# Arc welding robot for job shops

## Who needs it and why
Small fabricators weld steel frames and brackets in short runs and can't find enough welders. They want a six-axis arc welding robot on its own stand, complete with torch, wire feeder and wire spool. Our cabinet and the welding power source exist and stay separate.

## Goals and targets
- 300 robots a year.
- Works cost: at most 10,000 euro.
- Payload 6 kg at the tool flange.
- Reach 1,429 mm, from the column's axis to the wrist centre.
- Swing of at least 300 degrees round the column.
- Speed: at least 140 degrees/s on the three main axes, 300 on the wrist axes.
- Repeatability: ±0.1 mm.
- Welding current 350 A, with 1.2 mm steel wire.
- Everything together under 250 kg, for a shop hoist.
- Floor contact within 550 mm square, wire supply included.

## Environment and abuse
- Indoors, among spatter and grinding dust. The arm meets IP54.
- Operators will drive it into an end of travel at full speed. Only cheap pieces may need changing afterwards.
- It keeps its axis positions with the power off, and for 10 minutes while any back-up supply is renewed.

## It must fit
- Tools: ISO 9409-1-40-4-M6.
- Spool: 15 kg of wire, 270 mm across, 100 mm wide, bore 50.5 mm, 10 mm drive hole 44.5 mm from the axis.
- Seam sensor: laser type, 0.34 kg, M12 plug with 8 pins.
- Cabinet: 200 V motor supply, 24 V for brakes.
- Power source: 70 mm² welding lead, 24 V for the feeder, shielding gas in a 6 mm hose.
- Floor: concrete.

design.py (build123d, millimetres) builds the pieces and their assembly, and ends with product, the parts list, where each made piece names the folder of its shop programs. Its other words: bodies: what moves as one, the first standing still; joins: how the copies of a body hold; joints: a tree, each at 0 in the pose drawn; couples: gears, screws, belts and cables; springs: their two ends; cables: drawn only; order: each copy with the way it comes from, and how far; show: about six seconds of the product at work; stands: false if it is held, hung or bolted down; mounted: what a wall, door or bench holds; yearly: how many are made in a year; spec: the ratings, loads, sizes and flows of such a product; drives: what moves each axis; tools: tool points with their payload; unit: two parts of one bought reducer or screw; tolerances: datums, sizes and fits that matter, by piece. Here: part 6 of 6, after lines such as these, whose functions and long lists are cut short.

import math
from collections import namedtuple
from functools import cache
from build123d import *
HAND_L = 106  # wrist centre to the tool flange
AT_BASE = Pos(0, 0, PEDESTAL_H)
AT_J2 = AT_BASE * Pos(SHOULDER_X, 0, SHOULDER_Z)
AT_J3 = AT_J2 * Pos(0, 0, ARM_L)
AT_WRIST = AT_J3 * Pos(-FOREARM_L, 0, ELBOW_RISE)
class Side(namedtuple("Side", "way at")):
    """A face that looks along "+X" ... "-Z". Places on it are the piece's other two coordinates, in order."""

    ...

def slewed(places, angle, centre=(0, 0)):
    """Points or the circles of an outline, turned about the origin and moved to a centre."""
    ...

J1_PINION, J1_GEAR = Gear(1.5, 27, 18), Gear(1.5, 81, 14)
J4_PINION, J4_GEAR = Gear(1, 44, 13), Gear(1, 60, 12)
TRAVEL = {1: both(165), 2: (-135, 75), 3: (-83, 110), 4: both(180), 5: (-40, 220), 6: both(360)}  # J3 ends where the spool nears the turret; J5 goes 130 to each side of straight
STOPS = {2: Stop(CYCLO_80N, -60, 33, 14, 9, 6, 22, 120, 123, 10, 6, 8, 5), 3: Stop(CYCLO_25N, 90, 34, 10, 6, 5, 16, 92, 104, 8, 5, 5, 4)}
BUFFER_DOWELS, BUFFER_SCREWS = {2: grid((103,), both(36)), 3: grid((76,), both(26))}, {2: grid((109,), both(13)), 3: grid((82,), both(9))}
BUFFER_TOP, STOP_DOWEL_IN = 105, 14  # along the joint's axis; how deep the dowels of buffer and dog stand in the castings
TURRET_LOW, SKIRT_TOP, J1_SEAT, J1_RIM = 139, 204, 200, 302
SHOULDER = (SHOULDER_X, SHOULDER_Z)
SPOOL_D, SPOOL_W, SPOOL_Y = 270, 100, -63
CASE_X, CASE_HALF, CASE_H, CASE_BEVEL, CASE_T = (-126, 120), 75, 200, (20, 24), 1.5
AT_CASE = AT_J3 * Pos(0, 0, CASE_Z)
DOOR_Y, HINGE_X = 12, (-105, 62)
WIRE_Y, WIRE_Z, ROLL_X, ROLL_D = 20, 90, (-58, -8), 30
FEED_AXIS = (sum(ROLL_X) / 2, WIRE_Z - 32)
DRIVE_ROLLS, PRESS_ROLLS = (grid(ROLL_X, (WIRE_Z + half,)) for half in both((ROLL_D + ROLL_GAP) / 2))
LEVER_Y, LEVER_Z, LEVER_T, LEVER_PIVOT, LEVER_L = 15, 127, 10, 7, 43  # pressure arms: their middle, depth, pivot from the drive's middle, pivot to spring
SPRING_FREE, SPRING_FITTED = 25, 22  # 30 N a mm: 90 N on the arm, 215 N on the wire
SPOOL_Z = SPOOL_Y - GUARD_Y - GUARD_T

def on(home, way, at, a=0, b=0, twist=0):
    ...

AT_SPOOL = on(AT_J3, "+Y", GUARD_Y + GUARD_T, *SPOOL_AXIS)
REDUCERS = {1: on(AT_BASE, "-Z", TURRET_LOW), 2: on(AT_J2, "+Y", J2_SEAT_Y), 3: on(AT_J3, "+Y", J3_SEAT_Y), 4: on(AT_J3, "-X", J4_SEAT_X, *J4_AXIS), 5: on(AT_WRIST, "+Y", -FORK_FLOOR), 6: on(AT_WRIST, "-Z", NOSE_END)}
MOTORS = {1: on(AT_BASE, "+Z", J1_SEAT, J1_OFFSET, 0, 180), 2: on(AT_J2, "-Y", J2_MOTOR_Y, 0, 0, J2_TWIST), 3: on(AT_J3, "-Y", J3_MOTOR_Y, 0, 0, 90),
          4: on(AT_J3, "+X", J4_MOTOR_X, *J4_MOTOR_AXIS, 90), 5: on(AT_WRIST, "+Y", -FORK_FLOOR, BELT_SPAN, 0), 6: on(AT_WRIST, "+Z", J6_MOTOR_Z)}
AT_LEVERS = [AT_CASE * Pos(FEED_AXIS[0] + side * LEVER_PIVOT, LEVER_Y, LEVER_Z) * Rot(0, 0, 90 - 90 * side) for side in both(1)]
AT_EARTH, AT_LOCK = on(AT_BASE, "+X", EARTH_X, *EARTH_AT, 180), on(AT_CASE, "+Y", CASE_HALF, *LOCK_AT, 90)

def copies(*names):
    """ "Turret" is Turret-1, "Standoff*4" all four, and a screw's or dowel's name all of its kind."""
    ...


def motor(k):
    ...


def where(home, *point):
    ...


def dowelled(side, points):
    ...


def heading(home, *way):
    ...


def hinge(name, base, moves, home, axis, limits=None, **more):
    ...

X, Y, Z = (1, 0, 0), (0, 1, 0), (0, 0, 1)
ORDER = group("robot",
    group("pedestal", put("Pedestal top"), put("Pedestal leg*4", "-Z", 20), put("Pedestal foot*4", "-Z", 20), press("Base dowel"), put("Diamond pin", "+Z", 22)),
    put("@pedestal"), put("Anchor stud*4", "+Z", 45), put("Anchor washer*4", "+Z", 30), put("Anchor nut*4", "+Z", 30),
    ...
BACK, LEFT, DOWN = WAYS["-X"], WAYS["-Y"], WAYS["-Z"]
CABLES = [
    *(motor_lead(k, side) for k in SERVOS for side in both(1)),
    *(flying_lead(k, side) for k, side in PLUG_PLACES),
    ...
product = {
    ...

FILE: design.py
    "joints": [
        hinge("J1", "base", "turret", AT_BASE * Pos(0, 0, TURRET_LOW), Z, TRAVEL[1]),
        hinge("J2", "turret", "lower arm", AT_J2, Y, TRAVEL[2]),
        hinge("J3", "lower arm", "elbow", AT_J3, Y, TRAVEL[3]),
        hinge("J4", "elbow", "forearm", REDUCERS[4], X, TRAVEL[4]),
        hinge("J5", "forearm", "wrist", AT_WRIST, Y, TRAVEL[5]),  # J5 and J6 have the wrist's own ranges; the controller's tool zone keeps whatever tool is fitted off the fork:
        hinge("J6", "wrist", "flange", REDUCERS[6], Z, TRAVEL[6]),  # with this torch forward it ends J5 at 150, and with the hand down J6 at 135 each way
        hinge("J1 input", "turret", "J1 input", REDUCERS[1], Z), hinge("J1 rotor", "turret", "J1 rotor", MOTORS[1], Z),
        hinge("J2 rotor", "turret", "J2 rotor", MOTORS[2], Y), hinge("J3 rotor", "elbow", "J3 rotor", MOTORS[3], Y),
        hinge("J4 input", "elbow", "J4 input", REDUCERS[4], X), hinge("J4 rotor", "elbow", "J4 rotor", MOTORS[4], X),
        hinge("J5 input", "forearm", "J5 input", REDUCERS[5], Y), hinge("J5 rotor", "forearm", "J5 rotor", MOTORS[5], Y), hinge("J6 rotor", "wrist", "J6 rotor", MOTORS[6], Z),
        hinge("wire feed", "elbow", "roll 1", on(AT_CASE, "+Y", WIRE_Y, *DRIVE_ROLLS[0]), Y), hinge("feed pinion", "elbow", "feed pinion", on(AT_CASE, "+Y", 0, *FEED_AXIS), Y),
        hinge("roll 2", "elbow", "roll 2", on(AT_CASE, "+Y", WIRE_Y, *DRIVE_ROLLS[1]), Y),
        *(hinge(f"pressure arm {k}", "elbow", f"pressure arm {k}", lever, heading(lever, *LEFT), (-0.5, 5), holds_by="load") for k, lever in enumerate(AT_LEVERS, 1)),  # each rides on the wire
        *(hinge(f"roll {k + 2}", f"pressure arm {k}", f"roll {k + 2}", on(AT_CASE, "+Y", WIRE_Y, *p), Y) for k, p in enumerate(PRESS_ROLLS, 1)),
        hinge("spool", "elbow", "spool", AT_SPOOL, Y, holds_by=["Spool spindle-1", "Spool sleeve-1"]),
        hinge("door", "elbow", "door", AT_CASE * Pos(0, DOOR_Y, CASE_H + 3), X, (0, 170), holds_by=["Lock cam-1", "Feeder chassis-1"], after={"lock": 90}),
        hinge("lock", "door", "lock", AT_LOCK, Y, (0, 90), holds_by=["Lock barrel-1", "Lock plug-1"]),
    ],

    "couples": [
        {"follows": "J1 input", "drive": "J1", "ratio": -32.54, "between": ["J1 reducer input-1", "J1 reducer output-1"], "unit": True},
        {"follows": "J1 rotor", "drive": "J1 input", "ratio": -J1_GEAR.teeth / J1_PINION.teeth, "between": ["J1 pinion-1", "J1 centre gear-1"]},
        {"follows": "J2 rotor", "drive": "J2", "ratio": 141, "between": ["J2 input gear-1", "J2 reducer output-1"], "unit": True},
        {"follows": "J3 rotor", "drive": "J3", "ratio": -126, "between": ["J3 input gear-1", "J3 reducer output-1"], "unit": True},
        {"follows": "J4 input", "drive": "J4", "ratio": -50, "between": ["J4 wave generator-1", "J4 reducer output-1"], "unit": True},
        {"follows": "J4 rotor", "drive": "J4 input", "ratio": -J4_GEAR.teeth / J4_PINION.teeth, "between": ["J4 pinion-1", "J4 gear-1"]},
        {"follows": "J5 input", "drive": "J5", "ratio": -80, "between": ["J5 wave generator-1", "J5 reducer output-1"], "unit": True},
        {"follows": "J5 rotor", "drive": "J5 input", "between": ["Motor pulley-1", "Wrist pulley-1"], "belt": "J5 belt-1"},
        {"follows": "J6 rotor", "drive": "J6", "ratio": -50, "between": ["J6 wave generator-1", "J6 reducer output-1"], "unit": True},
        {"follows": "feed pinion", "drive": "wire feed", "ratio": -1.09, "between": ["Feed pinion-1", "Feed roll-1"], "unit": True},
        {"follows": "roll 2", "drive": "feed pinion", "ratio": -1 / 1.09, "between": ["Feed roll-2", "Feed pinion-1"], "unit": True},
        {"follows": "roll 3", "drive": "wire feed", "ratio": -1, "between": ["Feed roll-3", "Feed roll-1"], "unit": True},
        {"follows": "roll 4", "drive": "roll 2", "ratio": -1, "between": ["Feed roll-4", "Feed roll-2"], "unit": True},
    ],
    "drives": [  # rated: the lesser of the reducer's rating and motor x ratio x 0.8 (strain wave 0.7); the motors turn at 2,850 to 6,000 rpm at these speeds
        *({"joint": f"J{k}", "by": motor(k)[::3], "rated": rated, "peak": peak, "speed": speed, "brake": True}
          for k, rated, peak, speed in ((1, 360, 1080, 175), (2, 715, 1960, 160), (3, 240, 610, 185), (4, 25, 56, 330), (5, 22, 43, 360), (6, 7, 23, 550))),
        {"joint": "wire feed", "by": ["Wire drive-1", "Feed pinion-1"], "rated": 3, "peak": 6, "speed": 1200},
    ],
    "springs": [{"copy": f"Pressure spring-{k}", "from": ["elbow", where(lever, LEVER_L, 0, LEVER_T / 2 + SPRING_FITTED)], "to": [f"pressure arm {k}", where(lever, LEVER_L, 0, LEVER_T / 2)]} for k, lever in enumerate(AT_LEVERS, 1)],
    "tools": [{"on": "Tool flange-1", "at": where(AT_WRIST, 0, 0, -HAND_L), "payload_kg": 6}],
    "tolerances": {
        "Turret": dowelled(Side("+Y", BUFFER_TOP - STOPS[2].t), slewed(BUFFER_DOWELS[2], STOPS[2].angle, SHOULDER)), "J2 stop buffer": dowelled(Side("+Z", STOPS[2].t), BUFFER_DOWELS[2]),
        "together": [["Lower arm", f"J{k} stop dog"] for k in STOPS],
    },
    "cables": CABLES,
    "order": ORDER,
    "show": [
        {"move": {"J1": -85, "J2": -10, "J3": 8, "J4": 25, "J5": 15, "J6": -30}, "seconds": 1.2},
        {"move": {"J1": -20, "J2": -38, "J3": 2, "J4": 12, "J5": 66, "J6": 15}, "seconds": 1.3},
        {"move": {"J1": 20, "J2": -38, "J3": 2, "J4": -12, "J5": 66, "J6": -15, "wire feed": -1440, "spool": 180}, "seconds": 2.5, "steady": True},
        {"move": {"J1": 85, "J2": -5, "J3": 12, "J4": -25, "J5": 20, "J6": 30}, "seconds": 1.2},
        {"move": {"J1": 0, "J2": 0, "J3": 0, "J4": 0, "J5": 0, "J6": 0}, "seconds": 1.2},
    ],
    "stands": False,
    "mounted": copies("Pedestal foot*4", "Anchor stud*4"),
    "spec": {
        "grams": 207000,  # 145 kg arm; pedestal 30 kg and welding gear 32 kg are estimates
        "volts": 200,
        "ip": 54,  # the arm's; the louvred feeder has IP21
        "loads": [  # the payload and the full spool, each at twice its weight for speeding up
            {"on": "Tool flange-1", "newtons": 120, "way": [0, 0, -1], "at": where(AT_WRIST, 0, 0, -HAND_L)},
            {"on": "Spool spindle-1", "newtons": 310, "way": [0, 0, -1], "at": where(AT_SPOOL, 0, 0, SPOOL_Z + SPOOL_W / 2)},
            {"on": "Spool spindle-1", "newtons": 310, "way": [0, 1, 0], "at": where(AT_SPOOL, 0, 0, SPOOL_Z + SPOOL_W / 2)},
        ],
    },
}
